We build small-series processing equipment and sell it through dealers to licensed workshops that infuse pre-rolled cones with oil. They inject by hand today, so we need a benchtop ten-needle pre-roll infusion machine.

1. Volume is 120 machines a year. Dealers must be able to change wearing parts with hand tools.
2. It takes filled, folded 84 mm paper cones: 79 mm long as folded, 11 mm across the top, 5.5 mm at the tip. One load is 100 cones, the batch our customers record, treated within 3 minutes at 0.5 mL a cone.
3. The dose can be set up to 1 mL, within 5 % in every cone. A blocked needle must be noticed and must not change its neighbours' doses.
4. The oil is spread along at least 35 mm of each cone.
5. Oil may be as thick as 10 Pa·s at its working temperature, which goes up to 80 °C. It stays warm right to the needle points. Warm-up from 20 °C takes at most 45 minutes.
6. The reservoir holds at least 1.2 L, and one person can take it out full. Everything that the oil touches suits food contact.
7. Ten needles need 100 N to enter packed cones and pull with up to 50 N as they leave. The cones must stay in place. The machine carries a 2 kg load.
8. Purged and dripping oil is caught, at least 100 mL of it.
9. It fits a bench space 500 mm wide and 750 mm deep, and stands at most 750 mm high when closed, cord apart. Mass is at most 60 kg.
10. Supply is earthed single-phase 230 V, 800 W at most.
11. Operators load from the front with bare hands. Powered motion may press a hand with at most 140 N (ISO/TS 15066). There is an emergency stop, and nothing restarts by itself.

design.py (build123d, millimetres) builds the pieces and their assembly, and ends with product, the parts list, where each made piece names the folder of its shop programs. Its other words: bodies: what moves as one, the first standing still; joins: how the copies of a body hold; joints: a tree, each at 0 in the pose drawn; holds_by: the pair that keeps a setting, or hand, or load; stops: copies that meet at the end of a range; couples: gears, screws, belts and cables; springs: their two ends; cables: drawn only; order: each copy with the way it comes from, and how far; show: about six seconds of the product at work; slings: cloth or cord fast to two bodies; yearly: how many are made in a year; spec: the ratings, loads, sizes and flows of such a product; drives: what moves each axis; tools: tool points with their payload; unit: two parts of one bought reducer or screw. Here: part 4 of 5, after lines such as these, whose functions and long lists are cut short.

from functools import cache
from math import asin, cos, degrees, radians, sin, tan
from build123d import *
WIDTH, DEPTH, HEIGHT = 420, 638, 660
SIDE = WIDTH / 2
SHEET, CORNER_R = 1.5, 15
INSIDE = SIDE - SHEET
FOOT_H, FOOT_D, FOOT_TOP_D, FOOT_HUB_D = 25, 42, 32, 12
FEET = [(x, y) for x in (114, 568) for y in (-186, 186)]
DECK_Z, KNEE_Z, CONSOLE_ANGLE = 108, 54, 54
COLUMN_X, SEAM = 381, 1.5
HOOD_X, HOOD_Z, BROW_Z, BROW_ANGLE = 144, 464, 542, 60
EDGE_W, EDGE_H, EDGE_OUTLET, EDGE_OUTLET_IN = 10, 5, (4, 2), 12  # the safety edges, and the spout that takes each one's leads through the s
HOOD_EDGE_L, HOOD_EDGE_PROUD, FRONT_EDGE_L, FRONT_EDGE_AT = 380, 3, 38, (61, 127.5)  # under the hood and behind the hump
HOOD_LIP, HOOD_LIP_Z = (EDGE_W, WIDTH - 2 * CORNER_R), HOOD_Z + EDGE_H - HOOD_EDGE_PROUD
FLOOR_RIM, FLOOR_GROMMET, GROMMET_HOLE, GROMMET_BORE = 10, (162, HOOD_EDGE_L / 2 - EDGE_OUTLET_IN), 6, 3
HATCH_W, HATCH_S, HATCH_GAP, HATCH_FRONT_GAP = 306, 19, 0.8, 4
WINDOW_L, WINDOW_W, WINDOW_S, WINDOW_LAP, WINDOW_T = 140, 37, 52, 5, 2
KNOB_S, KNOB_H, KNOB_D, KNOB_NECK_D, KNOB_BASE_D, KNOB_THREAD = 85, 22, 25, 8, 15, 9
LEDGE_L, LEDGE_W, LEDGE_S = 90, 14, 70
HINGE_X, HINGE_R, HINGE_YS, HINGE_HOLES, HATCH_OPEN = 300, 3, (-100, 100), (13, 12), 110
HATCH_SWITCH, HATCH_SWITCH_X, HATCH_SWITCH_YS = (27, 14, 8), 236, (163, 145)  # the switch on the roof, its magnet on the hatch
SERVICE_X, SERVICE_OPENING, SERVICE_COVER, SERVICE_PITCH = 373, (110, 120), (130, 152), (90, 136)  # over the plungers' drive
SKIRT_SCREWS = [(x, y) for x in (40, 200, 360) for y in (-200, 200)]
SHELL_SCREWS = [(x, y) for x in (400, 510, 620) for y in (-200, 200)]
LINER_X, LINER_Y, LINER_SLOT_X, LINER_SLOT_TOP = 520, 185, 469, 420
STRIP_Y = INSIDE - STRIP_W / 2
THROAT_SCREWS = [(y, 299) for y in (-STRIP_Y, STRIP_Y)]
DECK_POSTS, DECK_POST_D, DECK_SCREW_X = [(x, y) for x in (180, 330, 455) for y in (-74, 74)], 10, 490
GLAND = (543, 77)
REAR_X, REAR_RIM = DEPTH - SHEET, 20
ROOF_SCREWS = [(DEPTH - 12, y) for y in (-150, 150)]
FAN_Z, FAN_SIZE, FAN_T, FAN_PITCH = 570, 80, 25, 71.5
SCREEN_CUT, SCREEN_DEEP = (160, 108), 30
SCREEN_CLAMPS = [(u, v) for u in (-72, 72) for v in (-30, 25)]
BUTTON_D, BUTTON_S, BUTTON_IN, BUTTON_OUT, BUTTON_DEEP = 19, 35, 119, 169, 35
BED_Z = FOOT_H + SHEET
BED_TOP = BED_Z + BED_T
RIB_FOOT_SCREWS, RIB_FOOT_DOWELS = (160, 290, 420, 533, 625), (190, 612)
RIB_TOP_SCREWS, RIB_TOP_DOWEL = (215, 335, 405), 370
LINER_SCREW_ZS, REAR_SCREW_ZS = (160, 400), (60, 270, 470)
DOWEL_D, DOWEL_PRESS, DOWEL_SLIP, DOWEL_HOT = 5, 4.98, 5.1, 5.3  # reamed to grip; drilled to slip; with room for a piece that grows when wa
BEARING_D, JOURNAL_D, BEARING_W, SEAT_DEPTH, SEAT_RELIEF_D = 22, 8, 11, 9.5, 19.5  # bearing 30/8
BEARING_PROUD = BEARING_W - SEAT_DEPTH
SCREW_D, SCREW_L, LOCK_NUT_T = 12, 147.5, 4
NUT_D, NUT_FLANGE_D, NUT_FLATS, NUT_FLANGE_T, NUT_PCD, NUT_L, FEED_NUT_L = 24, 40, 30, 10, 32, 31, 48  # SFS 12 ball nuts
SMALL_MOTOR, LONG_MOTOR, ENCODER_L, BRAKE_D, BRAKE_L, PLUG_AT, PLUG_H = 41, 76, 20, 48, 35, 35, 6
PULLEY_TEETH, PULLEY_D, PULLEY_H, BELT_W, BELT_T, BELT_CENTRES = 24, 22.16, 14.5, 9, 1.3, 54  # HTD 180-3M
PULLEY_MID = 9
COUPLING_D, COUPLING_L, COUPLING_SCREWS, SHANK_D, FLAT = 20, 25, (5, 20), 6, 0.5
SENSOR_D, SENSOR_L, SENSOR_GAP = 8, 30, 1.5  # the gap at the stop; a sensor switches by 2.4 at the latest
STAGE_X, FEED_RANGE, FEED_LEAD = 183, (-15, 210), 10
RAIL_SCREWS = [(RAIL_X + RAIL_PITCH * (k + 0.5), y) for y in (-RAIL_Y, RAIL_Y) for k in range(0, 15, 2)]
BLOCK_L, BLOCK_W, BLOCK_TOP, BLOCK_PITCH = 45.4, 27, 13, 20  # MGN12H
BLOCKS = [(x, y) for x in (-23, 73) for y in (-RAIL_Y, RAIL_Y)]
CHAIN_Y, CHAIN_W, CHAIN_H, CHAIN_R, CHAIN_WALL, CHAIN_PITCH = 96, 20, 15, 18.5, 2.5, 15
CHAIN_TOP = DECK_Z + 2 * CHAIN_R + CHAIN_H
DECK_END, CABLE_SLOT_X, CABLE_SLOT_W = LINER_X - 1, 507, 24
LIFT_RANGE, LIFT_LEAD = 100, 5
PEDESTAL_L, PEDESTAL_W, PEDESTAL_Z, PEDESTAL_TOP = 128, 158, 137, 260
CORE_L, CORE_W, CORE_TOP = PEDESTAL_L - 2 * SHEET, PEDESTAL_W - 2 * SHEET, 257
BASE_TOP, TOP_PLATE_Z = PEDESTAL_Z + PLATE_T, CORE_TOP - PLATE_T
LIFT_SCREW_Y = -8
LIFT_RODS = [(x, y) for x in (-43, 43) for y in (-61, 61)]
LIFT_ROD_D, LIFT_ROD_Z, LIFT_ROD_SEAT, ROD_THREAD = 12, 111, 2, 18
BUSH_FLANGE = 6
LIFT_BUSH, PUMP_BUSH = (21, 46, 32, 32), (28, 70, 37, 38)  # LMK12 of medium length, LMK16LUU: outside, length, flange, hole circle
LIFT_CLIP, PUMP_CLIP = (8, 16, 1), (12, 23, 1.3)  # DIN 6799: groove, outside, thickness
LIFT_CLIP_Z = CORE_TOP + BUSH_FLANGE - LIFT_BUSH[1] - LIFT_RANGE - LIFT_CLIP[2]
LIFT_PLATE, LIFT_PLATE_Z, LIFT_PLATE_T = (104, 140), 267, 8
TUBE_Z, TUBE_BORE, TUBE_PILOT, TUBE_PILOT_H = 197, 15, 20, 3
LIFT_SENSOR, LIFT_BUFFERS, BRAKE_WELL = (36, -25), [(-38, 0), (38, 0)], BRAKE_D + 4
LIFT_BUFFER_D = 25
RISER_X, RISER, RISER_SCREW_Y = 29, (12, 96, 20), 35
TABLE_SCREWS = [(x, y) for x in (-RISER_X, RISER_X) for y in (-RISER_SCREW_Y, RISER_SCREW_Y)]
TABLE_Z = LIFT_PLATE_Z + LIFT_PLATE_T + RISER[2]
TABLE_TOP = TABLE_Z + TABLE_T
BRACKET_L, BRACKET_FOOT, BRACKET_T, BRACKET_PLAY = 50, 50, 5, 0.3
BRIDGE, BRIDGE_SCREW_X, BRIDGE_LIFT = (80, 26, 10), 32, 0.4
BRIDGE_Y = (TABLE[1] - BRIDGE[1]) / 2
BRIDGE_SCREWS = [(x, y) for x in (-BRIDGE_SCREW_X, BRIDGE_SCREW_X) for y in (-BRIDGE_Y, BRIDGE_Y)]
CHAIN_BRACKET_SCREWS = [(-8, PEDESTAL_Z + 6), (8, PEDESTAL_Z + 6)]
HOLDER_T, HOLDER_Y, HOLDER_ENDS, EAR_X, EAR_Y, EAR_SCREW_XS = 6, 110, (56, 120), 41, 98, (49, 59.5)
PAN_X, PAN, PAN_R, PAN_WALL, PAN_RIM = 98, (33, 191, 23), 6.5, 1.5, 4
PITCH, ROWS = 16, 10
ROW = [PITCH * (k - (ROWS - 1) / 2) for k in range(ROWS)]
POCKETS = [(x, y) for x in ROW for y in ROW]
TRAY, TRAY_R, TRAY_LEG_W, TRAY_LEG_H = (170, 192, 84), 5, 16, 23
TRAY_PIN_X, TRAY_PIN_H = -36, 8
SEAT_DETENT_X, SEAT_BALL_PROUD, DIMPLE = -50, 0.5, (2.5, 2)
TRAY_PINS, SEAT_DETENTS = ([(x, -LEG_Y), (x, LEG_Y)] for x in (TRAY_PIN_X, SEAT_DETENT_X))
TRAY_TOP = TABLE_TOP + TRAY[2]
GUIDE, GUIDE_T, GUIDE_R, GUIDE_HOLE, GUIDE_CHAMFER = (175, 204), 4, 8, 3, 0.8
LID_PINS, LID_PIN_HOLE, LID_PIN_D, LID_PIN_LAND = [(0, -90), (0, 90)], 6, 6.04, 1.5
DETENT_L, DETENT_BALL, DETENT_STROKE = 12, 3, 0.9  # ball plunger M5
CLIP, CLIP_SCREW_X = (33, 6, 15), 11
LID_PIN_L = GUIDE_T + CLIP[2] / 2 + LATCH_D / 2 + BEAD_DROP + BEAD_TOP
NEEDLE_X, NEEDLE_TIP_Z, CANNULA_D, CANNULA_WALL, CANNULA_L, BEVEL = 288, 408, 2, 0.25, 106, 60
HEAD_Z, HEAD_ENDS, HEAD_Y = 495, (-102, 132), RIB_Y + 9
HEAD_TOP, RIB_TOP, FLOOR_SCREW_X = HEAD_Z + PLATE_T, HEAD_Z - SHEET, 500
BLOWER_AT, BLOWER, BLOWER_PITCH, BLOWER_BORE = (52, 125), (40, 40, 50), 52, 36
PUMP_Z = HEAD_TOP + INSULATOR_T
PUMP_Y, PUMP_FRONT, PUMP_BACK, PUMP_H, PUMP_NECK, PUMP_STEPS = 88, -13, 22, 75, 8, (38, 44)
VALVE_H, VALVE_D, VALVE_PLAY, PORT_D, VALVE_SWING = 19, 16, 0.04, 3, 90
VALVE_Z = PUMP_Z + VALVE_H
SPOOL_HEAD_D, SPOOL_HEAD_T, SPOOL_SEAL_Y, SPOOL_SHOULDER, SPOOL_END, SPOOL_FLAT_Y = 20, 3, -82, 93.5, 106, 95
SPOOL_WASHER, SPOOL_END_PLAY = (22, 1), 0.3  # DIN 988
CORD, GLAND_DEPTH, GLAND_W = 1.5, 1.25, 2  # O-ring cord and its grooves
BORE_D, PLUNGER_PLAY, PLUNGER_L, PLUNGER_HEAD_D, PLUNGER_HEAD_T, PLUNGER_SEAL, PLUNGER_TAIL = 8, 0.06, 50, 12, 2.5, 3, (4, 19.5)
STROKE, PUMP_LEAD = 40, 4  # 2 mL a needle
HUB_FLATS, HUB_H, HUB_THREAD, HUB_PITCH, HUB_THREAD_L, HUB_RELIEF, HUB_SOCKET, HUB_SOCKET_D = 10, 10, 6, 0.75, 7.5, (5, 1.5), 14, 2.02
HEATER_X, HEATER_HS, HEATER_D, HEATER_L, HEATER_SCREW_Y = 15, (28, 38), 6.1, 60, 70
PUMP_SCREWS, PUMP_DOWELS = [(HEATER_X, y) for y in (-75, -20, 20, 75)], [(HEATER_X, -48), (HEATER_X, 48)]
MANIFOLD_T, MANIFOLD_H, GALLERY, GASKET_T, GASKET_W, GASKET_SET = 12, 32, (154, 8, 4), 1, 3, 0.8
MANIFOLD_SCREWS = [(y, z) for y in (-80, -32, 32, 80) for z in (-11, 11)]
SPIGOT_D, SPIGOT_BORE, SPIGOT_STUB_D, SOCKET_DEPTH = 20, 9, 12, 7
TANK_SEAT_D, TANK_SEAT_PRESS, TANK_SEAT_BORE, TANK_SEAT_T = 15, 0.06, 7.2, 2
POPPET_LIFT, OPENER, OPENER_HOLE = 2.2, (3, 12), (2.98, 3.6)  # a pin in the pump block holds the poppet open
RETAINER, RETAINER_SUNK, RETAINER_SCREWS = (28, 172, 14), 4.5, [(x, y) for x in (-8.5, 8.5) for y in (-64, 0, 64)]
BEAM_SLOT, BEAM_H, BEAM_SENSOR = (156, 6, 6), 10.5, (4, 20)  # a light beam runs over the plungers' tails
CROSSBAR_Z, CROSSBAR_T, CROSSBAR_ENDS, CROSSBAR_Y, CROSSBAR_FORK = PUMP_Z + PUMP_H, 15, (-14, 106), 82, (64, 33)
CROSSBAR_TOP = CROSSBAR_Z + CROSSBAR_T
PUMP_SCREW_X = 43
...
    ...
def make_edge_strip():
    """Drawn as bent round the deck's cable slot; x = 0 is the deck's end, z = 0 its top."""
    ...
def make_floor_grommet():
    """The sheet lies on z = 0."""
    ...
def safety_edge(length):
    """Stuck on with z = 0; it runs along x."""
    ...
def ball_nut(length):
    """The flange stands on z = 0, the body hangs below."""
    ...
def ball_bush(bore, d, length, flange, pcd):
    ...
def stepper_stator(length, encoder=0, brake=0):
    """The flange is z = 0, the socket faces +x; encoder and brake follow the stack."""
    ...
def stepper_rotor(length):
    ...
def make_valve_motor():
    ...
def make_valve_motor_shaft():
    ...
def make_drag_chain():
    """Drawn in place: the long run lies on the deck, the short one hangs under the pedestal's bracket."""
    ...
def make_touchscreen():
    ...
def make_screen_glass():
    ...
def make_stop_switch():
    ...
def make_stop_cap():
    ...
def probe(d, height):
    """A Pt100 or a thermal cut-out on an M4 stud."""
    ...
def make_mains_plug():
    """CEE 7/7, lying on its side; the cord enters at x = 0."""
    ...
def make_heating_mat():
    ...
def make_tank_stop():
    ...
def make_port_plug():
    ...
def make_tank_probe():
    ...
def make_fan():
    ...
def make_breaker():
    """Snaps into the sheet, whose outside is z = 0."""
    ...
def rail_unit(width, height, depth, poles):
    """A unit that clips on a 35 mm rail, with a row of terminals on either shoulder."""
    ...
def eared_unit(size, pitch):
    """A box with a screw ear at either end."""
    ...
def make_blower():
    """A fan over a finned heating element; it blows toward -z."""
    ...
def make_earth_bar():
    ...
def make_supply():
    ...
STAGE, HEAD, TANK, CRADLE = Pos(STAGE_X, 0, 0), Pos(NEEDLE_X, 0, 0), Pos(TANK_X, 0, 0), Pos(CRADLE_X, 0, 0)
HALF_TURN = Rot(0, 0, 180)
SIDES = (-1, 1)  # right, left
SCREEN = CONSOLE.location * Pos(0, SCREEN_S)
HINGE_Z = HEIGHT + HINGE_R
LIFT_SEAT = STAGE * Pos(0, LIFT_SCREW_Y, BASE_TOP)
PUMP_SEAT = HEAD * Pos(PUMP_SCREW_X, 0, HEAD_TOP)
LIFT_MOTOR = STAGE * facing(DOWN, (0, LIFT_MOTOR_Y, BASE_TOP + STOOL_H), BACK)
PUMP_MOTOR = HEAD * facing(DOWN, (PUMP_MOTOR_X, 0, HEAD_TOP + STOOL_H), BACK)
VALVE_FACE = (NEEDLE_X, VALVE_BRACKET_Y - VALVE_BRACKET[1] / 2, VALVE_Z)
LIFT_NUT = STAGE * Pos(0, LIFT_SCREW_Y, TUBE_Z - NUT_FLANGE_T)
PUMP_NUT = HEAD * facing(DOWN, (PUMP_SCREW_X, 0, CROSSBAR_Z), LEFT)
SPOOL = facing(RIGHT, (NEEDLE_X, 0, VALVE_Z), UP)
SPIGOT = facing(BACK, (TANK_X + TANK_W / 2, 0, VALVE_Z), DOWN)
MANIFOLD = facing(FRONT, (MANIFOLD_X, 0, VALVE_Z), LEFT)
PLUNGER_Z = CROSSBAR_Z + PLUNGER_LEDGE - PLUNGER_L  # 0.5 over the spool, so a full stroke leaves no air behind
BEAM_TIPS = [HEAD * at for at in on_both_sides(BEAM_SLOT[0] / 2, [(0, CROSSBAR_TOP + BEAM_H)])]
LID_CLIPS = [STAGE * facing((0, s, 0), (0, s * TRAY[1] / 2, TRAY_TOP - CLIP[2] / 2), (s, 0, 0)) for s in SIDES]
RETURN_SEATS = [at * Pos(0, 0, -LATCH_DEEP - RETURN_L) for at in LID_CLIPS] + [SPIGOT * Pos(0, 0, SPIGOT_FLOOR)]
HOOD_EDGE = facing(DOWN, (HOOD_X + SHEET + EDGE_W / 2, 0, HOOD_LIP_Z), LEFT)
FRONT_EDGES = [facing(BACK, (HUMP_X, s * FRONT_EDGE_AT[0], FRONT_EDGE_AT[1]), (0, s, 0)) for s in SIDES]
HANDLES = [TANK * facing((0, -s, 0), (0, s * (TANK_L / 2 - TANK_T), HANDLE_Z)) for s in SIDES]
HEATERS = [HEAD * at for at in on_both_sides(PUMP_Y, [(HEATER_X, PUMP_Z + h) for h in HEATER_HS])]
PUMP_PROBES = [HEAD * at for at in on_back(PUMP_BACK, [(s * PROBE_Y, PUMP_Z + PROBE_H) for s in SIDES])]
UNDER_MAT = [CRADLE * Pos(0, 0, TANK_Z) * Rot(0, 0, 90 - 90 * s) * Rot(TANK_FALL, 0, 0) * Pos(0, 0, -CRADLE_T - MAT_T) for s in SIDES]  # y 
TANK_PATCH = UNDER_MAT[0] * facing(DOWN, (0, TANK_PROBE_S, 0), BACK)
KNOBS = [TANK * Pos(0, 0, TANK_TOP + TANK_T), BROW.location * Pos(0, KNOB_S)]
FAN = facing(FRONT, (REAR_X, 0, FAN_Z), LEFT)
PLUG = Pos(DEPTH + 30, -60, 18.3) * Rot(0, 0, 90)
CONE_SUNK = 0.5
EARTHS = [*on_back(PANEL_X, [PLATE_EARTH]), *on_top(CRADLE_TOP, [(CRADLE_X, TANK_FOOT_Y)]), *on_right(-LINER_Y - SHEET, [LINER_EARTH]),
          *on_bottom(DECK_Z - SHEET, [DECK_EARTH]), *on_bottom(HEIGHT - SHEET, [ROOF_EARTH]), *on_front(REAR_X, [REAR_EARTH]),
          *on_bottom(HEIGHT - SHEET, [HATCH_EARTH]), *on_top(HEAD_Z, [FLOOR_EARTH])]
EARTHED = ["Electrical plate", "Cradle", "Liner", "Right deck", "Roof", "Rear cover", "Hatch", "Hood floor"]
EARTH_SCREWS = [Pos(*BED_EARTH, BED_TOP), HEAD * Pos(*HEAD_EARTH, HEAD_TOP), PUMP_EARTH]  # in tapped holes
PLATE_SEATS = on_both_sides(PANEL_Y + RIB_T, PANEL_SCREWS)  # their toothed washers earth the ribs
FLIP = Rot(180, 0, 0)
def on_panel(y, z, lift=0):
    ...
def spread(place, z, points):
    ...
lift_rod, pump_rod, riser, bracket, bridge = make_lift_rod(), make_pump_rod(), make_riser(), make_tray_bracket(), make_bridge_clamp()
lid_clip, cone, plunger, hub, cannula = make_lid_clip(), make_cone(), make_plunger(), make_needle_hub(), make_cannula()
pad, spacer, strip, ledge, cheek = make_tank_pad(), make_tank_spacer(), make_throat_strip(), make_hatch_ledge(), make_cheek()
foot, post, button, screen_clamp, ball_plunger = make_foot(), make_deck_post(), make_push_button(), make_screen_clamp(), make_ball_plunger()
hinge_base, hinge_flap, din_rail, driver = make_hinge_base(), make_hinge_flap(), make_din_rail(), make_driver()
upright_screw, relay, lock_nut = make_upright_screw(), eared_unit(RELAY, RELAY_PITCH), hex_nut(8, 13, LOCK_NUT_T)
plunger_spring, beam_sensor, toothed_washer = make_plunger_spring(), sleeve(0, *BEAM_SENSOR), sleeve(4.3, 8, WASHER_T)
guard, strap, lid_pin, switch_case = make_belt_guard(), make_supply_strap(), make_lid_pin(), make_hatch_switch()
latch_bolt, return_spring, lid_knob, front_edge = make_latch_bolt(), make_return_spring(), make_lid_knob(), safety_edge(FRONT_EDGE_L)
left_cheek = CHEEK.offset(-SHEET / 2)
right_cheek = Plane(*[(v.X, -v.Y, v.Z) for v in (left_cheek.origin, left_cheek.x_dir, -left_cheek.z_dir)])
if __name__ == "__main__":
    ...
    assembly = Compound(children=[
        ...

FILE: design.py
        STAGE * Pos(0, 0, TOP_PLATE_Z) * make_pedestal_top(),  # Pedestal top-1
        *[at * button_screw(4, 20) for at in spread(STAGE, CORE_TOP, WALL_TOPS)],  # Wall top screw
        LIFT_SEAT * Pos(0, 0, BEARING_PROUD) * upright_screw,  # Lift screw-1
        LIFT_MOTOR * stepper_stator(SMALL_MOTOR, ENCODER_L, BRAKE_L),  # Lift motor-1
        LIFT_MOTOR * stepper_rotor(SMALL_MOTOR),  # Lift rotor-1
        *[at * ball_bush(LIFT_ROD_D, *LIFT_BUSH) for at in spread(STAGE, CORE_TOP, LIFT_RODS)],  # Lift bush
        *[at * button_screw(4, 16) for at in spread(STAGE, CORE_TOP + BUSH_FLANGE, LIFT_BUSH_SCREWS)],  # Lift bush screw
        *[STAGE * at * buffer(LIFT_BUFFER_D, LIFT_PLATE_Z - CORE_TOP) for at in on_bottom(CORE_TOP, LIFT_BUFFERS)],  # Lift buffer
        STAGE * Pos(0, 0, PEDESTAL_Z) * make_pedestal_cover(),  # Pedestal cover-1
        STAGE * Pos(0, 0, TOP_PLATE_Z) * make_pan_holder(),  # Pan holder-1
        *[STAGE * at * cap_screw(3, 25) for at in on_both_sides(EAR_Y, EAR_SCREWS[:1])],  # Holder screw
        *[STAGE * at * cap_screw(3, 40) for at in on_both_sides(HOLDER_Y, EAR_SCREWS[1:])],  # Long holder screw
        STAGE * Pos(PAN_X, 0, TOP_PLATE_Z + HOLDER_T) * make_purge_pan(),  # Purge pan-1
        STAGE * Pos(0, 0, PEDESTAL_Z) * make_chain_bracket(),  # Chain bracket-1
        *[STAGE * at * button_screw(3, 8) for at in on_left(PEDESTAL_W / 2 + SHEET, CHAIN_BRACKET_SCREWS)],  # Chain bracket screw
        Pos(0, 0, 0) * make_drag_chain(),  # Drag chain-1
        *[at * button_screw(3, 6) for at in on_top(DECK_Z + CHAIN_WALL, FIXED_CHAIN_SCREWS)],  # Chain deck screw
        *[at * button_screw(3, 8) for at in on_top(CHAIN_TOP + SHEET, MOVING_CHAIN_SCREWS)],  # Chain end screw
        *[at * hex_nut(3, 5.5, 2.4) for at in on_bottom(CHAIN_TOP - CHAIN_WALL, MOVING_CHAIN_SCREWS)],  # Chain end nut
        # ---- table
        LIFT_NUT * ball_nut(NUT_L),  # Lift nut-1
        *[at * FLIP * cap_screw(4, 20) for at in spread(LIFT_NUT, 0, NUT_HOLES)],  # Lift nut screw
        STAGE * Pos(0, LIFT_SCREW_Y, TUBE_Z) * make_push_tube(),  # Push tube-1
        *[STAGE * at * lift_rod for at in on_bottom(LIFT_PLATE_Z + LIFT_ROD_SEAT, LIFT_RODS)],  # Lift rod
        *[STAGE * Pos(x, y, LIFT_CLIP_Z) * Rot(0, 0, 90 if y < 0 else -90) * e_clip(*LIFT_CLIP) for x, y in LIFT_RODS],  # Lift rod clip
        STAGE * Pos(0, 0, LIFT_PLATE_Z) * make_lift_plate(),  # Lift plate-1
        *[at * sunk_screw(5, 16) for at in spread(STAGE, LIFT_PLATE_Z + LIFT_PLATE_T, LIFT_RODS)],  # Lift rod screw
        *[at * sunk_screw(4, 16) for at in spread(STAGE * Pos(0, LIFT_SCREW_Y), LIFT_PLATE_Z + LIFT_PLATE_T, NUT_HOLES)],  # Push tube screw
        *[STAGE * Pos(s * RISER_X, 0, TABLE_Z - RISER[2]) * riser for s in SIDES],  # Riser
        STAGE * Pos(0, 0, TABLE_Z) * make_table(),  # Table-1
        *[at * cap_screw(5, 30) for at in spread(STAGE, TABLE_TOP - TABLE_SCREW_SUNK, TABLE_SCREWS)],  # Table screw
        *[at * dowel(DOWEL_D, 16) for at in spread(STAGE, TABLE_TOP + TRAY_PIN_H - 16, TRAY_PINS)],  # Tray pin
        *[STAGE * at * ball_plunger for at in on_bottom(TABLE_TOP + SEAT_BALL_PROUD - DETENT_STROKE - DETENT_L, SEAT_DETENTS)],  # Seat detent
        *[STAGE * Pos(0, s * (TRAY[1] / 2 + BRACKET_PLAY), TABLE_TOP) * Rot(0, 0, 90 - 90 * s) * bracket for s in SIDES],  # Tray bracket
        *[STAGE * Pos(0, s * BRIDGE_Y, TABLE_TOP + BRIDGE_LIFT) * bridge for s in SIDES],  # Bridge clamp
        *[at * sunk_screw(4, 16) for at in spread(STAGE, TABLE_TOP + BRIDGE_LIFT + BRIDGE[2], BRIDGE_SCREWS)],  # Bridge screw
        # ---- tray
        STAGE * Pos(0, 0, TABLE_TOP) * make_tray(),  # Tray-1
        *[at * lid_clip for at in LID_CLIPS],  # Lid clip
        *[at * Pos(s * CLIP_SCREW_X, 0, CLIP[1]) * sunk_screw(3, 12) for at in LID_CLIPS for s in SIDES],  # Lid clip screw
        *[at * latch_bolt for at in LID_CLIPS],  # Latch bolt
        *[at * return_spring for at in RETURN_SEATS],  # Return spring
        *[at * cone for at in spread(STAGE, TRAY_TOP - CONE_SUNK, POCKETS)],  # Cone
        STAGE * Pos(0, 0, TRAY_TOP) * make_guide_plate(),  # Guide plate-1
        *[at * lid_pin for at in spread(STAGE, TRAY_TOP + GUIDE_T - LID_PIN_L, LID_PINS)],  # Lid pin
        # ---- pump and valve
        HEAD * Pos(0, 0, HEAD_Z) * make_head_plate(),  # Head plate-1
        *[at * dowel(DOWEL_D, 16) for at in on_top(RIB_TOP - 8, across_ribs([RIB_TOP_DOWEL]))],  # Head dowel
        *[at * cap_screw(5, 25) for at in on_top(HEAD_TOP, across_ribs(RIB_TOP_SCREWS))],  # Head screw
        HEAD * Pos(0, 0, HEAD_TOP) * make_pump_insulator(),  # Pump insulator-1
        HEAD * Pos(0, 0, PUMP_Z) * make_pump_block(),  # Pump block-1
        *[at * dowel(DOWEL_D, 20) for at in spread(HEAD, HEAD_TOP - 8, PUMP_DOWELS)],  # Pump dowel
        *[HEAD * at * sunk_screw(4, 25) for at in on_bottom(HEAD_Z, PUMP_SCREWS)],  # Pump block screw
        *[at * Pos(0, 0, -HEATER_L) * sleeve(0, 6, HEATER_L) for at in HEATERS],  # Cartridge heater
        *[HEAD * at * set_screw(3, 4) for at in on_back(PUMP_BACK, [(s * HEATER_SCREW_Y, PUMP_Z + h) for s in SIDES for h in HEATER_HS])],  # Heater screw
        PUMP_PROBES[0] * probe(8, 8),  # Pump probe-1
        PUMP_PROBES[1] * probe(14, 8),  # Pump cut-out-1
        SPIGOT * Pos(0, 0, OPENER_Z) * dowel(*OPENER),  # Opener pin-1
        MANIFOLD * make_gasket(),  # Gasket-1
        MANIFOLD * make_manifold(),  # Manifold-1
        *[at * cap_screw(4, 12) for at in spread(MANIFOLD, MANIFOLD_T - 4.5, MANIFOLD_SCREWS)],  # Manifold screw
        SPOOL * make_valve_spool(),  # Valve spool-1
        SPOOL * Pos(0, 0, SPOOL_SEAL_Y) * o_ring(VALVE_D - 2 * GLAND_DEPTH),  # Spool seal-1
        SPOOL * Pos(0, 0, PUMP_Y - GLAND_W / 2) * o_ring(VALVE_D),  # Block seal-1
        SPOOL * Pos(0, 0, PUMP_Y) * sleeve(VALVE_D + 0.1, *SPOOL_WASHER),  # Spool washer-1
        SPOOL * Pos(0, 0, SPOOL_CLIP_Y) * HALF_TURN * e_clip(*PUMP_CLIP),  # Spool clip-1
        HEAD * Pos(0, VALVE_BRACKET_Y, HEAD_TOP) * make_valve_bracket(),  # Valve bracket-1
        *[HEAD * at * sunk_screw(4, 20) for at in on_bottom(HEAD_Z, VALVE_BRACKET_FEET)],  # Valve bracket screw
        *[at * dowel(DOWEL_D, VALVE_STOP_L) for at in on_left(VALVE_FACE[1], around([(NEEDLE_X, VALVE_Z)], VALVE_STOPS))],  # Valve stop
        facing(LEFT, VALVE_FACE, BACK) * make_valve_motor(),  # Valve motor-1
        facing(LEFT, VALVE_FACE, UP) * make_valve_motor_shaft(),  # Valve motor shaft-1
        *[at * cap_screw(3, 16) for at in spread(facing(LEFT, VALVE_FACE, UP), VALVE_BRACKET[1], ring(GEARBOX_PCD))],  # Valve motor screw
        *[at * hub for at in spread(HEAD, PUMP_Z, NEEDLES)],  # Needle hub
        *[at * cannula for at in spread(HEAD, NEEDLE_TIP_Z, NEEDLES)],  # Cannula
        *[at * o_ring(HUB_THREAD) for at in spread(HEAD, PUMP_Z + GLAND_DEPTH / 2, NEEDLES)],  # Hub seal
        HEAD * Pos(*BLOWER_AT, HEAD_TOP) * make_blower(),  # Needle warmer-1
        *[at * button_screw(4, 10) for at in spread(HEAD, HEAD_TOP + EAR_T, BLOWER_SCREWS)],  # Needle warmer screw
        # ---- plungers
        *[at * pump_rod for at in spread(HEAD, HEAD_TOP - PUMP_ROD_SEAT, PUMP_RODS)],  # Pump rod
        *[HEAD * at * sunk_screw(6, 20) for at in on_bottom(HEAD_Z, PUMP_RODS)],  # Pump rod screw
        *[HEAD * Pos(x, y, PUMP_CLIP_Z) * Rot(0, 0, 180 * (x > PUMP_SCREW_X)) * e_clip(*PUMP_CLIP) for x, y in PUMP_RODS],  # Pump rod clip
        PUMP_SEAT * Pos(0, 0, BEARING_PROUD) * upright_screw,  # Pump screw-1
        PUMP_MOTOR * stepper_stator(LONG_MOTOR),  # Pump motor-1
        PUMP_MOTOR * stepper_rotor(LONG_MOTOR),  # Pump rotor-1
        HEAD * Pos(0, 0, CROSSBAR_Z) * make_crossbar(),  # Crossbar-1
        PUMP_NUT * ball_nut(NUT_L),  # Pump nut-1
        *[at * cap_screw(4, 20) for at in spread(PUMP_NUT, NUT_FLANGE_T, NUT_HOLES)],  # Pump nut screw
        *[at * ball_bush(PUMP_ROD_D, *PUMP_BUSH) for at in spread(HEAD, CROSSBAR_TOP, PUMP_RODS)],  # Pump bush
        *[at * cap_screw(4, 16) for at in spread(HEAD, CROSSBAR_TOP + BUSH_FLANGE, PUMP_BUSH_SCREWS)],  # Pump bush screw
        *[at * plunger for at in spread(HEAD, PLUNGER_Z, NEEDLES)],  # Plunger
        *[at * o_ring(BORE_D - 2 * GLAND_DEPTH) for at in spread(HEAD, PLUNGER_Z + PLUNGER_SEAL, NEEDLES)],  # Plunger seal
        *[at * plunger_spring for at in spread(HEAD, SPRING_Z, NEEDLES)],  # Plunger spring
        HEAD * Pos(0, 0, CROSSBAR_TOP) * make_retainer(),  # Retainer-1
        *[at * cap_screw(4, 20) for at in spread(HEAD, CROSSBAR_TOP + RETAINER[2] - RETAINER_SUNK, RETAINER_SCREWS)],  # Retainer screw
        BEAM_TIPS[0] * beam_sensor,  # Beam emitter-1
        BEAM_TIPS[1] * beam_sensor,  # Beam receiver-1
        *[PUMP_SEAT * Rot(0, 0, 90 - 90 * s) * guard for s in SIDES],  # Belt guard
        *[at * button_screw(4, 8) for at in spread(HEAD, HEAD_TOP + SHEET, GUARD_SCREWS)],  # Guard screw
        HEAD * Pos(PUMP_SCREW_X, SENSOR_BRACKET_Y, HEAD_TOP) * make_sensor_bracket(),  # Sensor bracket-1
        *[at * button_screw(4, 8) for at in spread(HEAD, HEAD_TOP + SHEET, SENSOR_BRACKET_SCREWS)],  # Sensor bracket screw
        # ---- tank
        TANK * Pos(0, 0, TANK_Z) * make_tank_body(),  # Tank body-1
        TANK * Pos(-TANK_W / 2, 0, TANK_Z) * make_tank_front(),  # Tank front-1
        TANK * Pos(TANK_W / 2 - TANK_T, 0, TANK_Z) * make_tank_back(),  # Tank back-1
        SPIGOT * make_tank_spigot(),  # Tank spigot-1
        SPIGOT * Pos(0, 0, SPIGOT_SEAL) * o_ring(SPIGOT_D - 2 * GLAND_DEPTH),  # Spigot seal-1
        SPIGOT * Pos(0, 0, POPPET_Z) * make_poppet(),  # Poppet-1
        SPIGOT * Pos(0, 0, POPPET_Z) * make_poppet_washer(),  # Poppet washer-1
        SPIGOT * Pos(0, 0, SPIGOT_L - TANK_SEAT_T) * make_tank_seat(),  # Tank seat-1
        *[at * lid_knob for at in HANDLES],  # Tank knob
        *[at * Pos(0, 0, -TANK_T) * FLIP * button_screw(4, 8) for at in HANDLES],  # Tank knob screw
        CRADLE * Pos(0, 0, TANK_Z) * make_cradle(),  # Cradle-1
        CRADLE * Pos(0, 0, TANK_Z) * make_heating_mat(),  # Heating mat-1
        *[at * Pos(0, (MAT[1] + 4) / 4, 0) * pad for at in UNDER_MAT],  # Tank pad
        TANK_PATCH * make_tank_probe(),  # Tank probe-1
        *[CRADLE * Pos(0, s * TANK_FOOT_Y, HEAD_TOP) * spacer for s in SIDES],  # Tank spacer
        *[at * cap_screw(4, 30) for at in spread(CRADLE, CRADLE_TOP, TANK_SCREWS)],  # Cradle screw
        Pos(TANK_STOP_X, 0, HEAD_TOP) * make_tank_stop(),  # Tank stop screw-1
        TANK * Pos(0, 0, TANK_TOP) * make_tank_lid(),  # Tank lid-1
        KNOBS[0] * lid_knob,  # Lid knob-1
        KNOBS[1] * make_knob(),  # Knob-1
        *[at * Pos(0, 0, -t) * FLIP * button_screw(4, 8) for at, t in zip(KNOBS, (TANK_T, SHEET))],  # Knob screw
        # ---- electrical bay
        Pos(0, 0, 0) * make_electrical_plate(),  # Electrical plate-1
        *[at * clinch_nut(4) for at in on_front(PANEL_X - PANEL_T, PLATE_NUTS)],  # Plate nut
        *[at * clinch_nut(4) for at in on_left(PANEL_T - PANEL_Y, PANEL_SCREWS) + on_right(PANEL_Y - PANEL_T, PANEL_SCREWS)],  # Plate rim nut

        *[at * toothed_washer for at in PLATE_SEATS],  # Plate washer
        *[at * Pos(0, 0, WASHER_T) * cap_screw(4, 16) for at in PLATE_SEATS],  # Plate screw
        *[on_panel(*at) * din_rail for at in DIN_RAILS],  # DIN rail
        *[at * button_screw(4, 6) for at in on_back(PANEL_X + 1, DIN_SCREWS)],  # DIN rail screw
        facing(BACK, (REAR_X + SHEET, *BREAKER_AT), LEFT) * make_breaker(),  # Breaker-1
        on_panel(*CONTACTOR[:2]) * rail_unit(*CONTACTOR[2:]),  # Contactor-1
        on_panel(*TERMINALS[:2]) * rail_unit(*TERMINALS[2:]),  # Terminal block-1
        on_panel(*PLC[:2]) * rail_unit(*PLC[2:]),  # PLC-1
        on_panel(*HEAT_MODULE[:2]) * rail_unit(*HEAT_MODULE[2:]),  # Temperature module-1
        on_panel(*SAFETY_RELAY[:2]) * rail_unit(*SAFETY_RELAY[2:]),  # Safety relay-1
        on_panel(*AMPLIFIER[:2]) * rail_unit(*AMPLIFIER[2:]),  # Fibre amplifier-1
        on_panel(*FILTER_AT) * eared_unit(FILTER, FILTER_PITCH),  # Mains filter-1
        *[on_panel(*at) * relay for at in RELAYS],  # Heater relay
        *[on_panel(*at) * driver for at in DRIVERS[2:]],  # Stepper driver
        on_panel(*DRIVERS[0]) * driver,  # Feed driver-1
        on_panel(*DRIVERS[1]) * driver,  # Lift driver-1
        *[at * button_screw(4, 8) for at in on_back(PANEL_X + EAR_T, UNIT_SCREWS)],  # Unit screw
        on_panel(*SUPPLY_AT, SHEET) * make_supply(),  # Power supply-1
        *[on_panel(*SUPPLY_AT) * Pos(s * SUPPLY_PITCH[0] / 2, 0) * strap for s in SIDES],  # Supply strap
        *[at * button_screw(4, 6) for at in on_front(PANEL_X, SUPPLY_SCREWS)],  # Supply screw
        *[at * button_screw(4, 6) for at in on_back(PANEL_X + SHEET, STRAP_SCREWS)],  # Strap screw
        *[at * sleeve(3, CLINCH[3][0], STANDOFF_L) for at in on_back(PANEL_X - PANEL_T, BOARD_SCREWS)],  # Standoff
        on_panel(*BOARD_AT, STANDOFF_L - PANEL_T) * make_interface_board(),  # Interface board-1
        *[at * button_screw(3, 6) for at in on_back(PANEL_X - PANEL_T + STANDOFF_L + BOARD_T, BOARD_SCREWS)],  # Board screw
        # ---- earth
        on_panel(*EARTH_BAR_AT) * make_earth_bar(),  # Earth bar-1
        *[at * button_screw(4, 16) for at in on_back(PANEL_X + EARTH_BAR[2], EARTH_BAR_SCREWS)],  # Earth bar screw
        *[at * Pos(0, 0, -{"Cradle": CRADLE_T, "Electrical plate": PANEL_T}.get(name, SHEET)) * sleeve(0, STUD_D, STUD_L) for at, name in zip(EARTHS, EARTHED)],  # Earth stud
        *[at * toothed_washer for at in EARTHS + EARTH_SCREWS],  # Earth washer
        *[at * Pos(0, 0, WASHER_T) * hex_nut(4, 7, 3.2) for at in EARTHS],  # Earth nut
        *[at * Pos(0, 0, WASHER_T) * button_screw(4, 8) for at in EARTH_SCREWS],  # Earth screw
        # ---- cabinet
        Pos(0, 0, 0) * make_liner(),  # Liner-1
        *[at * button_screw(4, 8) for at in on_front(LINER_X, up_ribs(LINER_SCREW_ZS))],  # Liner screw
        *[at * clinch_nut(4) for at in on_back(COLUMN_X + 2 * SHEET, THROAT_SCREWS)],  # Liner nut
        Pos(0, 0, RIB_TOP) * make_hood_floor(),  # Hood floor-1
        Pos(*FLOOR_GROMMET, RIB_TOP) * make_floor_grommet(),  # Floor grommet-1
        *[at * button_screw(4, 8) for at in on_top(HEAD_Z, across_ribs([FLOOR_SCREW_X]))],  # Hood floor screw
        Pos(0, 0, 0) * make_shell(),  # Shell-1
        Pos(0, 0, 0) * make_roof(),  # Roof-1
        Pos(HOOD_X + SHEET, 0, HOOD_LIP_Z) * make_hood_lip(),  # Hood lip-1
        HOOD_EDGE * safety_edge(HOOD_EDGE_L),  # Hood safety edge-1
        facing(LEFT, (NEEDLE_X, SIDE, VALVE_Z)) * make_port_plug(),  # Port plug-1
        *[Pos(0, s * STRIP_Y, 0) * strip for s in SIDES],  # Throat strip
        *[BROW.location * Pos(s * (HATCH_W + HATCH_GAP) / 2, LEDGE_S, -SHEET) * ledge for s in SIDES],  # Hatch ledge
        *[at * button_screw(4, 6) for at in on_front(COLUMN_X, THROAT_SCREWS)],  # Throat screw
        *[at * button_screw(4, 8) for at in on_bottom(FOOT_H, SHELL_SCREWS)],  # Shell screw
        facing(RIGHT, (GLAND[0], -SIDE, GLAND[1])) * make_cable_gland(),  # Cable gland-1
        facing(LEFT, (GLAND[0], -INSIDE, GLAND[1])) * hex_nut(16, 22, 5),  # Gland nut-1
        PLUG * make_mains_plug(),  # Mains plug-1
        Pos(0, 0, 0) * make_hatch(),  # Hatch-1
        BROW.location * Pos(0, WINDOW_S, -SHEET) * make_window(),  # Window-1
        *[Pos(HINGE_X, y, HINGE_Z) * hinge_base for y in HINGE_YS],  # Hinge base
        *[Pos(HINGE_X, y, HINGE_Z) * hinge_flap for y in HINGE_YS],  # Hinge flap
        *[at * clinch_nut(3) for at in on_bottom(HEIGHT - SHEET, ROOF_HINGE_SCREWS + HATCH_HINGE_SCREWS)],  # Hinge nut
        *[at * button_screw(3, 6) for at in on_top(HINGE_Z - 1, ROOF_HINGE_SCREWS + HATCH_HINGE_SCREWS)],  # Hinge screw
        Pos(HATCH_SWITCH_X, HATCH_SWITCH_YS[0], HEIGHT - SHEET) * switch_case,  # Hatch switch-1
        Pos(HATCH_SWITCH_X, HATCH_SWITCH_YS[1], HEIGHT - SHEET) * switch_case,  # Hatch magnet-1
        Pos(SERVICE_X, 0, HEIGHT) * make_service_cover(),  # Service cover-1
        *[at * clinch_nut(4) for at in on_bottom(HEIGHT - SHEET, SERVICE_SCREWS)],  # Service nut
        *[at * button_screw(4, 6) for at in on_top(HEIGHT + SHEET, SERVICE_SCREWS)],  # Service screw
        Pos(0, 0, 0) * make_rear_cover(),  # Rear cover-1
        *[at * button_screw(4, 8) for at in on_back(REAR_X + SHEET, up_ribs(REAR_SCREW_ZS))],  # Rear cover screw
        *[at * clinch_nut(4) for at in on_bottom(HEIGHT - 2 * SHEET, ROOF_SCREWS)],  # Roof nut
        *[at * button_screw(4, 6) for at in on_top(HEIGHT, ROOF_SCREWS)],  # Roof screw
        FAN * make_fan(),  # Fan-1
        *[at * button_screw(4, 35) for at in on_back(REAR_X + SHEET, FAN_SCREWS)],  # Fan screw
        *[at * hex_nut(4, 7, 3.2) for at in on_front(REAR_X - FAN_T, FAN_SCREWS)],  # Fan nut
        # ---- base and console
        Pos(0, 0, 0) * make_skirt(),  # Skirt-1
        Pos(0, 0, 0) * make_console(),  # Console-1
        *[plane.location * cheek for plane in (right_cheek, left_cheek)],  # Cheek
        *[at * front_edge for at in FRONT_EDGES],  # Front safety edge
        Pos(0, 0, 0) * make_right_deck(),  # Right deck-1
        Pos(0, 0, 0) * make_left_deck(),  # Left deck-1
        *[at * clinch_nut(3) for at in on_bottom(DECK_Z - SHEET, FIXED_CHAIN_SCREWS)],  # Deck nut
        *[at * button_screw(4, 8) for at in on_top(DECK_Z, across_ribs([DECK_SCREW_X]))],  # Deck screw
        Pos(DECK_END, CHAIN_Y, DECK_Z) * make_edge_strip(),  # Edge strip-1
        *[at * button_screw(4, 8) for at in on_bottom(FOOT_H, SKIRT_SCREWS)],  # Skirt screw
        SCREEN * make_touchscreen(),  # Touchscreen-1
        SCREEN * make_screen_glass(),  # Screen glass-1
        *[SCREEN * Pos(u, v, -SCREEN_DEEP) * Rot(0, 0, 180 * (u < 0)) * screen_clamp for u, v in SCREEN_CLAMPS],  # Screen clamp
        *[at * FLIP * cap_screw(3, 8) for at in spread(SCREEN, -SCREEN_DEEP - 2, SCREEN_CLAMPS)],  # Screen clamp screw
        CONSOLE.location * Pos(*BUTTONS[0]) * button,  # Power switch-1
        *[at * button for at in spread(CONSOLE.location, 0, BUTTONS[1:])],  # Push button
        CONSOLE.location * Pos(*STOP_BUTTON) * make_stop_switch(),  # Stop switch-1
        CONSOLE.location * Pos(*STOP_BUTTON) * make_stop_cap(),  # Stop cap-1
        *[at * hex_nut(BUTTON_D, 22, 3) for at in spread(CONSOLE.location, -SHEET - 3, BUTTONS + [STOP_BUTTON])],  # Button nut
    ])


# ================================================================ Parts list

BLACK, BLACK_ALU, ALU, STAINLESS = "#2e2e31 paint", "#19191b anodised", "aluminium", "stainless steel"
DC01, PLATE, ALU_SHEET, ACID_PROOF, SHEET_304 = "steel DC01", "aluminium 6061-T6", "aluminium 5052-H32", "stainless steel 316", "stainless steel 304"


def made(material, finish, **words):
    return {"material": material, "finish": finish, **words}


def stock(name, **words):
    return {"bought": name, **words}


def unit(name, finish, material, grams, *threads, **words):
    return {"bought": name, "finish": finish, "material": material, "grams": grams, **({"threads": list(threads)} if threads else {}), **words}


def thread(d, start, end, male=False, pitch=None):
    return {"male": male, "d": d, "pitch": pitch or {3: 0.5, 4: 0.7, 5: 0.8, 6: 1, 8: 1.25}[d], "from": list(start), "to": list(end)}


def tapped(d, points, z, to):
    return [thread(d, (x, y, z), (x, y, to)) for x, y in points]


def stud(d, start, end, pitch=None):
    return thread(d, (0, 0, start), (0, 0, end), True, pitch)


def fkm(bore):
    return stock(f"ORING {bore:g}x{CORD:g}", material="rubber FKM")


def edge_unit(length):
    return unit(f"pressure-sensitive safety edge {EDGE_W} x {EDGE_H} x {length}, self-adhesive, NC switch 24 V 0.1 A", "black rubber", "rubber", round(length / 20))


GUIDE_UNIT, FIXED_BEARING = "linear guide MGN12H, rail 375, two blocks", "double-row angular contact ball bearing 30/8-2RS, 8 x 22 x 11"
FEED_UNIT, LIFT_UNIT, PUMP_UNIT = (f"ball screw 12 x {lead} with flanged nut, ends machined" for lead in (FEED_LEAD, LIFT_LEAD, PUMP_LEAD))
FEED_STEPPER = "closed-loop stepper motor NEMA 23, 0.55 N m, 24 V 2.8 A, with encoder, 61 long"
LIFT_STEPPER = "closed-loop stepper motor NEMA 23, 0.55 N m, 24 V 2.8 A, with encoder and power-off brake 24 V 4 W, 96 long"
PUMP_STEPPER, VALVE_STEPPER = "stepper motor NEMA 23, 2 N m, 24 V 3 A", "stepper motor NEMA 17, 0.45 N m, 24 V 1.7 A, with planetary gearbox 5:1"
HINGE_UNIT, SCREEN_UNIT, STOP_UNIT = "torque hinge 40 x 40, 1.5 N m, stop at 110 deg", "touchscreen HMI 24 V 5 W, RS-485", "emergency stop button 19 mm, latching, two positive-opening NC contacts, 24 V 3 A"
HATCH_UNIT = "coded magnetic safety switch 24 V 0.5 A with its magnet, self-adhesive, two contacts, closed when they meet"
BEAM_UNIT = "through-beam fibre-optic heads M4 x 20, a pair, glass fibre for 200 C, bend R10"
LOOP_DRIVER = unit("closed-loop stepper driver 24 V 3 A with two torque limits, limit inputs, stall alarm, encoder output and keyed plugs", "black paint", "aluminium", 230)
LID_KNOB = unit("phenolic mushroom knob 21, M4", "black plastic", "bakelite", 5, *tapped(4, [(0, 0)], 0, KNOB_THREAD))
BALL_PLUNGER = unit("ball spring plunger M5 x 12, 8 to 14 N, with locking patch", STAINLESS, "stainless steel", 1, stud(5, 0, -DETENT_L))
TOOTHED_WASHER = unit("toothed lock washer DIN 6798 A 4.3", "zinc steel", "steel", 0.2)
JOURNAL_THREAD = stud(JOURNAL_D, 1 - BEARING_W, -BEARING_W - LOCK_NUT_T, 1)
BUTTON_THREAD = stud(BUTTON_D, 0, -20, 1)
LATCHES = ["right latch", "left latch"]
EARTH_BODIES = ["hatch" if name == "Hatch" else "frame" for name in EARTHED]

# Lock nuts, set screws and the screws of the moving bodies go in with threadlocker.
PARTS = {  # name: (the body of each copy, what it is)
    "Bed": ("frame", 1, made(PLATE, BLACK_ALU)),
    "Foot": ("frame", len(FEET), unit("rubber foot 42 x 26 with steel hub and M8 stud", "black rubber", "rubber", 40, stud(8, BED_Z, BED_TOP - 0.5))),
    "Bed dowel": ("frame", 8, stock("ISO2338 5x16")),
    "Rib": ("frame", 2, made(PLATE, BLACK_ALU)),
    "Rib screw": ("frame", 2 * len(RIB_FOOT_SCREWS), stock("ISO4762 M5x20")),
    "Deck post": ("frame", len(DECK_POSTS), made(PLATE, ALU)),
    "Post screw": ("frame", len(DECK_POSTS), stock("ISO7380 M4x10")),
    "Rail": ("frame", 2, unit(GUIDE_UNIT, "steel", "steel", 245)),
    "Rail screw": ("frame", len(RAIL_SCREWS), stock("ISO4762 M3x10")),
    "Rail block": ("slide", len(BLOCKS), unit(GUIDE_UNIT, "steel", "steel", 54, *tapped(3, grid(BLOCK_PITCH, BLOCK_PITCH), BLOCK_TOP, BLOCK_TOP - 4))),
    "Carriage": ("slide", 1, made(PLATE, BLACK_ALU)),
    "Carriage screw": ("slide", len(BLOCK_SCREWS), stock("ISO4762 M3x10")),
    "End block": ("frame", 2, made(PLATE, BLACK_ALU)),
    "End block screw": ("frame", 4, stock("ISO4762 M6x20")),
    "Feed buffer": ("frame", 2, stock("FOOT 10x5")),
    "Feed screw": ("feed screw", 1, unit(FEED_UNIT, "steel", "steel", 330, JOURNAL_THREAD)),
    "Feed nut": ("slide", 1, unit(FEED_UNIT, "steel", "steel", 170)),
    "Feed nut screw": ("slide", 4, stock("ISO4762 M4x20")),
    "Nut block": ("slide", 1, made(PLATE, BLACK_ALU)),
    "Floating inner ring": ("feed screw", 1, stock("BEARING 608")),
    "Floating outer ring": ("frame", 1, stock("BEARING 608")),
    "Motor lantern": ("frame", 1, made(PLATE, BLACK_ALU)),
    "Feed motor": ("frame", 1, unit(FEED_STEPPER, "black paint", "steel", 420)),
    "Feed rotor": ("feed screw", 1, unit(FEED_STEPPER, "steel", "steel", 130)),
    "Feed motor screw": ("frame", 4, stock("ISO4762 M4x55")),
    "Wing": ("slide", 2, made(PLATE, BLACK_ALU)),
    "Wing screw": ("slide", 8, stock("ISO4762 M4x20")),
    "Wing dowel": ("slide", 2, stock("ISO2338 5x16")),
    "Feed cover": ("frame", 1, made(ALU_SHEET, BLACK)),
    "Feed cover screw": ("frame", 4, stock("ISO7380 M4x8", finish=STAINLESS)),
    "Home bracket": ("frame", 1, made(DC01, BLACK)),
    "Home bracket screw": ("frame", 2, stock("ISO7380 M4x8")),
    "Fixed inner ring": (["feed screw", "pump screw", "lift screw"], 1, unit(FIXED_BEARING, "steel", "steel", 6)),
    "Fixed outer ring": (["frame", "frame", "slide"], 1, unit(FIXED_BEARING, "steel", "steel", 14)),
    "Bearing cap": (["frame", "frame", "slide"], 1, made(PLATE, ALU)),
    "Cap screw": (["frame", "frame", "slide"], 4, stock("ISO10642 M3x12")),
    "Lock nut": (["feed screw", "pump screw", "lift screw"], 1, stock("ISO4035 M8x1")),
    "Motor stool": (["frame", "slide"], 1, made(PLATE, BLACK_ALU)),
    "Stool screw": (["frame", "slide"], 4, stock("ISO4762 M4x30")),
    "Pulley": (["lift screw", "lift rotor", "pump screw", "pump rotor"], 1, unit("timing pulley HTD 3M, 24 teeth, bore 8", ALU, "aluminium", 10, thread(3, (PULLEY_D / 2, 0, PULLEY_MID), (JOURNAL_D / 2, 0, PULLEY_MID)))),
    "Pulley screw": (["lift screw", "lift rotor", "pump screw", "pump rotor"], 1, stock("ISO4026 M3x6")),
    "Belt": (["frame", "slide"], 1, unit("timing belt HTD 180-3M-9", "black rubber", "rubber", 4)),
    "Coupling": (["feed screw", "spool"], 1, unit("jaw coupling 20 x 25, 5 N m, Hytrel spider, bores 6 and 8", ALU, "aluminium", 18, *[thread(4, (COUPLING_D / 2, 0, z), (d / 2, 0, z)) for z, d in zip(COUPLING_SCREWS, (SHANK_D, JOURNAL_D))])),
    "Coupling screw": (["feed screw", "feed screw", "spool"], 1, stock("ISO4026 M4x6")),
    "Valve flag": ("spool", 1, stock(f"ISO4762 M4x{FLAG_L}")),
    "Home sensor": (["frame", "frame", "frame", "slide", "frame"], 1, unit("inductive proximity sensor M8 x 30, 24 V PNP, flush, 3 mm on all metals", "chrome", "brass", 10, stud(SENSOR_D, 0, SENSOR_L, 1))),
    "Sensor nut": (["frame"] * 4 + ["slide", "frame", "frame"], 1, stock("ISO4035 M8x1")),
    "Pedestal base": ("slide", 1, made(PLATE, BLACK_ALU)),
    "Pedestal screw": ("slide", 4, stock("ISO4762 M4x16")),
    "Pedestal wall": ("slide", 2, made(PLATE, BLACK_ALU)),
    "Wall foot screw": ("slide", len(WALL_FEET), stock("ISO4762 M4x20")),
    "Pedestal top": ("slide", 1, made(PLATE, BLACK_ALU)),
    "Wall top screw": ("slide", len(WALL_TOPS), stock("ISO7380 M4x20", finish=STAINLESS)),
    "Lift screw": ("lift screw", 1, unit(LIFT_UNIT, "steel", "steel", 120, JOURNAL_THREAD)),
    "Lift motor": ("slide", 1, unit(LIFT_STEPPER, "black paint", "steel", 720)),
    "Lift rotor": ("lift rotor", 1, unit(LIFT_STEPPER, "steel", "steel", 130)),
    "Lift bush": ("slide", len(LIFT_RODS), unit("flanged linear ball bearing 12 x 21 x 46, medium length, two ball circuits in line", "steel", "steel", 80)),
    "Lift bush screw": ("slide", len(LIFT_BUSH_SCREWS), stock("ISO7380 M4x16", finish=STAINLESS)),
    "Lift buffer": ("slide", 2, stock("FOOT 25x10")),
    "Pedestal cover": ("slide", 1, made(ALU_SHEET, "black paint")),
    "Pan holder": ("slide", 1, made(PLATE, BLACK_ALU)),
    "Holder screw": ("slide", 2, stock("ISO4762 M3x25")),
    "Long holder screw": ("slide", 2, stock("ISO4762 M3x40", finish=STAINLESS)),
    "Purge pan": ("slide", 1, made(PLATE, ALU)),
    "Chain bracket": ("slide", 1, made(DC01, BLACK)),
    "Chain bracket screw": ("slide", 2, stock("ISO7380 M3x8")),
    "Drag chain": ("frame", 1, unit("drag chain 10 x 15, R18, with end brackets", "black plastic", "PA6", 75, flexible=True)),
    "Chain deck screw": ("frame", 2, stock("ISO7380 M3x6")),
    "Chain end screw": ("slide", 2, stock("ISO7380 M3x8")),
    "Chain end nut": ("slide", 2, stock("ISO4032 M3")),
    "Lift nut": ("table", 1, unit(LIFT_UNIT, "steel", "steel", 125)),
    "Lift nut screw": ("table", 4, stock("ISO4762 M4x20")),
    "Push tube": ("table", 1, made(PLATE, BLACK_ALU)),
    "Lift rod": ("table", len(LIFT_RODS), made("hardened shaft steel", "steel")),
    "Lift rod clip": ("table", len(LIFT_RODS), stock("DIN6799 8")),
    "Lift plate": ("table", 1, made(PLATE, BLACK_ALU)),
    "Lift rod screw": ("table", len(LIFT_RODS), stock("ISO10642 M5x16")),
    "Push tube screw": ("table", 4, stock("ISO10642 M4x16")),
    "Riser": ("table", 2, made(PLATE, BLACK_ALU)),
    "Table": ("table", 1, made(PLATE, BLACK_ALU)),
    "Table screw": ("table", 4, stock("ISO4762 M5x30")),
    "Tray pin": ("table", 2, stock("ISO2338 5x16")),
    "Seat detent": ("table", 2, BALL_PLUNGER),
    "Tray bracket": ("table", 2, made(PLATE, ALU)),
    "Bridge clamp": ("table", 2, made(PLATE, ALU)),
    "Bridge screw": ("table", 4, stock("ISO10642 M4x16", finish=STAINLESS)),
    "Tray": ("table", 1, made("acrylic", "clear")),
    "Lid clip": ("table", 2, made(PLATE, ALU)),
    "Lid clip screw": ("table", 4, stock("ISO10642 M3x12", finish=STAINLESS)),
    "Latch bolt": (LATCHES, 1, made("stainless steel 303", STAINLESS)),
    "Return spring": (["table", "table", "frame"], 1, made(SHEET_304, STAINLESS)),
    "Cone": ("table", len(POCKETS), unit("pre-roll cone 84 mm, filled", "#b98b66 paint", "paper", 0.7, prop=True)),
    "Guide plate": ("table", 1, made(PLATE, "#c9a858 anodised")),
    "Lid pin": ("table", 2, made("stainless steel 303", STAINLESS)),
    "Head plate": ("frame", 1, made(PLATE, BLACK_ALU)),
    "Head dowel": ("frame", 2, stock("ISO2338 5x16")),
    "Head screw": ("frame", 6, stock("ISO4762 M5x25")),
    "Pump insulator": ("frame", 1, made("phenolic laminate", "#7a4a22 plastic")),
    "Pump block": ("frame", 1, made(ACID_PROOF, STAINLESS, threads=[thread(HUB_THREAD, (0, y, GLAND_DEPTH), (0, y, HUB_THREAD_L + 1), pitch=HUB_PITCH) for y in ROW])),
    "Pump dowel": ("frame", 2, stock("ISO2338 5x20")),
    "Pump block screw": ("frame", len(PUMP_SCREWS), stock("ISO10642 M4x25", finish=STAINLESS)),
    "Cartridge heater": ("frame", 4, unit("cartridge heater 6 x 60, 230 V 60 W", STAINLESS, "stainless steel", 10)),
    "Heater screw": ("frame", 4, stock("ISO4026 M3x4")),
    "Pump probe": ("frame", 1, unit("Pt100 temperature sensor with M4 stud", STAINLESS, "stainless steel", 4, stud(4, 0, -6))),
    "Pump cut-out": ("frame", 1, unit("thermal cut-out 150 C, 250 V 10 A, with M4 stud", "black plastic", "bakelite", 4, stud(4, 0, -6))),
    "Opener pin": ("frame", 1, stock(f"ISO2338 {OPENER[0]}x{OPENER[1]}", material="stainless steel", finish=STAINLESS)),
    "Gasket": ("frame", 1, made("rubber FKM", "black rubber")),
    "Manifold": ("frame", 1, made(ACID_PROOF, STAINLESS)),
    "Manifold screw": ("frame", len(MANIFOLD_SCREWS), stock("ISO4762 M4x12", finish=STAINLESS)),
    "Valve spool": ("spool", 1, made("stainless steel 420", STAINLESS)),
    "Spool seal": ("spool", 1, fkm(VALVE_D - 2 * GLAND_DEPTH)),
    "Block seal": ("frame", 1, fkm(VALVE_D)),
    "Spool washer": ("frame", 1, unit("shim ring DIN 988 16 x 22 x 1", STAINLESS, "stainless steel", 1.4)),
    "Spool clip": ("spool", 1, stock("DIN6799 12")),
    "Valve bracket": ("frame", 1, made(PLATE, BLACK_ALU)),
    "Valve bracket screw": ("frame", 2, stock("ISO10642 M4x20")),
    "Valve stop": ("frame", 2, stock(f"ISO2338 {DOWEL_D}x{VALVE_STOP_L}")),
    "Valve motor": ("frame", 1, unit(VALVE_STEPPER, "black paint", "steel", 530, *tapped(3, ring(GEARBOX_PCD), 0, -8))),
    "Valve motor shaft": ("spool", 1, unit(VALVE_STEPPER, "steel", "steel", 30)),
    "Valve motor screw": ("frame", 4, stock("ISO4762 M3x16")),
    "Needle hub": ("frame", ROWS, made(ACID_PROOF, STAINLESS, threads=[stud(HUB_THREAD, HUB_RELIEF[1], HUB_THREAD_L, HUB_PITCH)])),
    "Cannula": ("frame", ROWS, made(ACID_PROOF, STAINLESS)),
    "Hub seal": ("frame", ROWS, fkm(HUB_THREAD)),
    "Needle warmer": ("frame", 1, unit("PTC fan heater 40 x 40, 230 V 100 W, air at 90 C, with thermal cut-out and 24 V fan", ALU, "aluminium", 110)),
    "Needle warmer screw": ("frame", 2, stock("ISO7380 M4x10")),
    "Pump rod": ("frame", len(PUMP_RODS), made("hardened shaft steel", "steel")),
    "Pump rod screw": ("frame", len(PUMP_RODS), stock("ISO10642 M6x20")),
    "Pump rod clip": ("frame", len(PUMP_RODS), stock("DIN6799 12")),
    "Pump screw": ("pump screw", 1, unit(PUMP_UNIT, "steel", "steel", 120, JOURNAL_THREAD)),
    "Pump motor": ("frame", 1, unit(PUMP_STEPPER, "black paint", "steel", 730)),
    "Pump rotor": ("pump rotor", 1, unit(PUMP_STEPPER, "steel", "steel", 320)),
    "Crossbar": ("crossbar", 1, made(PLATE, BLACK_ALU)),
    "Pump nut": ("crossbar", 1, unit(PUMP_UNIT, "steel", "steel", 125)),
    "Pump nut screw": ("crossbar", 4, stock("ISO4762 M4x20")),
    "Pump bush": ("crossbar", len(PUMP_RODS), unit("flanged linear ball bearing LMK16LUU", "steel", "steel", 190)),
    "Pump bush screw": ("crossbar", len(PUMP_BUSH_SCREWS), stock("ISO4762 M4x16")),
    "Plunger": ("crossbar", ROWS, made("stainless steel 420", STAINLESS)),
    "Plunger seal": ("crossbar", ROWS, fkm(BORE_D - 2 * GLAND_DEPTH)),
    "Plunger spring": ("crossbar", ROWS, made("spring steel", "steel")),
    "Retainer": ("crossbar", 1, made(PLATE, BLACK_ALU)),
    "Retainer screw": ("crossbar", len(RETAINER_SCREWS), stock("ISO4762 M4x20", finish=STAINLESS)),
    "Beam emitter": ("crossbar", 1, unit(BEAM_UNIT, "chrome", "brass", 2, stud(BEAM_SENSOR[0], 0, BEAM_SENSOR[1]))),
    "Beam receiver": ("crossbar", 1, unit(BEAM_UNIT, "chrome", "brass", 2, stud(BEAM_SENSOR[0], 0, BEAM_SENSOR[1]))),
    "Belt guard": ("frame", 2, made(DC01, BLACK)),
    "Guard screw": ("frame", 2, stock("ISO7380 M4x8")),
    "Sensor bracket": ("frame", 1, made(DC01, BLACK)),
    "Sensor bracket screw": ("frame", 2, stock("ISO7380 M4x8")),
    "Tank body": ("frame", 1, made(SHEET_304, STAINLESS)),
    "Tank front": ("frame", 1, made(SHEET_304, STAINLESS)),
    "Tank back": ("frame", 1, made(SHEET_304, STAINLESS)),
    "Tank spigot": ("frame", 1, made(SHEET_304, STAINLESS)),
    "Spigot seal": ("frame", 1, fkm(SPIGOT_D - 2 * GLAND_DEPTH)),
    "Poppet": ("poppet", 1, made(ACID_PROOF, STAINLESS)),
    "Poppet washer": ("poppet", 1, made("rubber FKM", "black rubber")),
    "Tank seat": ("frame", 1, made(ACID_PROOF, STAINLESS)),
    "Tank knob": ("frame", 2, LID_KNOB),
    "Tank knob screw": ("frame", 2, stock("ISO7380 M4x8", finish=STAINLESS)),
    "Cradle": ("frame", 1, made(ALU_SHEET, ALU)),
    "Heating mat": ("frame", 1, unit("silicone heating mat 60 x 240, 230 V 200 W, with thermal fuse 150 C", "#b5432a plastic", "silicone", 35)),
    "Tank pad": ("frame", 2, made("silicone", "grey plastic")),
    "Tank probe": ("frame", 1, unit("Pt100 surface temperature sensor, self-adhesive", "#b5432a plastic", "silicone", 2)),
    "Tank spacer": ("frame", 2, made("phenolic laminate", "#7a4a22 plastic")),
    "Cradle screw": ("frame", 4, stock("ISO4762 M4x30", finish=STAINLESS)),
    "Tank stop screw": ("frame", 1, unit("socket shoulder screw ISO 7379 6 x 50, M5", STAINLESS, "stainless steel", 15, stud(TANK_STOP[0], 0, -TANK_STOP[1]))),
    "Tank lid": ("frame", 1, made(SHEET_304, STAINLESS)),
    "Lid knob": ("frame", 1, LID_KNOB),
    "Knob": ("hatch", 1, made("brass C360", "brass")),
    "Knob screw": (["frame", "hatch"], 1, stock("ISO7380 M4x8", finish=STAINLESS)),
    "Electrical plate": ("frame", 1, made(ALU_SHEET, ALU)),
    "Plate nut": ("frame", len(PLATE_NUTS), stock("CLINCH M4")),
    "Plate rim nut": ("frame", 4, stock("CLINCH M4")),
    "Plate washer": ("frame", 4, TOOTHED_WASHER),
    "Plate screw": ("frame", 4, stock("ISO4762 M4x16")),
    "DIN rail": ("frame", 2, unit("DIN rail 35 x 7.5, 150 long", "zinc steel", "steel", 50)),
    "DIN rail screw": ("frame", 4, stock("ISO7380 M4x6")),
    "Breaker": ("frame", 1, unit("two-pole rocker switch with thermal circuit breaker 230 V 6 A, snap-in", "black plastic", "PA6", 35)),
    "Contactor": ("frame", 1, unit("two-pole contactor 230 V 16 A with mirror contact, coil 24 V 3 W, DIN rail", "light grey plastic", "PA6", 150)),
    "Terminal block": ("frame", 1, unit("terminal block, 13 ways of 2.5 mm2 with plug-in bridges, DIN rail", "grey plastic", "PA6", 65)),
    "PLC": ("frame", 1, unit("PLC 24 V 6 W, 16 inputs, 12 sinking outputs, four pulse trains, DIN rail", "dark grey plastic", "ABS", 300)),
    "Temperature module": ("frame", 1, unit("PLC temperature module 24 V, two Pt100 inputs, two PID thermostat outputs, DIN rail", "dark grey plastic", "ABS", 100)),
    "Safety relay": ("frame", 1, unit("safety relay 24 V 2 W, two channels, monitored reset, force-guided contacts 3 NO 8 A and 1 NC, DIN rail", "yellow plastic", "PA6", 150)),
    "Fibre amplifier": ("frame", 1, unit("fibre-optic sensor amplifier 24 V PNP, DIN rail", "dark grey plastic", "PC", 25)),
    "Mains filter": ("frame", 1, unit("mains filter 250 V 6 A", "zinc steel", "steel", 120)),
    "Heater relay": ("frame", 2, unit("solid-state relay 230 V 10 A, control 24 V", "black plastic", "PBT", 90)),
    "Stepper driver": ("frame", 2, unit("stepper driver 24 V 4.2 A with keyed plugs", "black paint", "aluminium", 230)),
    "Feed driver": ("frame", 1, LOOP_DRIVER),
    "Lift driver": ("frame", 1, LOOP_DRIVER),
    "Unit screw": ("frame", len(UNIT_SCREWS), stock("ISO7380 M4x8")),
    "Power supply": ("frame", 1, unit("enclosed power supply 230 V to 24 V 350 W, fused", ALU, "aluminium", 760, *tapped(4, grid(*SUPPLY_PITCH), 0, 6))),
    "Supply strap": ("frame", 2, made(ALU_SHEET, ALU)),
    "Supply screw": ("frame", 4, stock("ISO7380 M4x6")),
    "Strap screw": ("frame", 4, stock("ISO7380 M4x6")),
    "Standoff": ("frame", 4, stock("STANDOFF M3x8")),
    "Interface board": ("frame", 1, made("FR4", "green plastic")),
    "Board screw": ("frame", 4, stock("ISO7380 M3x6")),
    "Earth bar": ("frame", 1, unit("earth terminal bar, 14 clamps of 4 mm2", "brass", "brass", 55)),
    "Earth bar screw": ("frame", 2, stock("ISO7380 M4x16")),

    "Earth stud": (EARTH_BODIES, 1, stock("STUD M4x12")),
    "Earth washer": (EARTH_BODIES + ["frame"] * len(EARTH_SCREWS), 1, TOOTHED_WASHER),
    "Earth nut": (EARTH_BODIES, 1, stock("ISO4032 M4")),
    "Earth screw": ("frame", len(EARTH_SCREWS), stock("ISO7380 M4x8")),
    "Liner": ("frame", 1, made(ALU_SHEET, BLACK)),
    "Liner screw": ("frame", 4, stock("ISO7380 M4x8")),
    "Liner nut": ("frame", 2, stock("CLINCH M4")),
    "Hood floor": ("frame", 1, made(ALU_SHEET, BLACK_ALU)),
    "Floor grommet": ("frame", 1, unit("cable grommet for a 6 mm hole", "black rubber", "rubber", 0.2)),
    "Hood floor screw": ("frame", 2, stock("ISO7380 M4x8")),
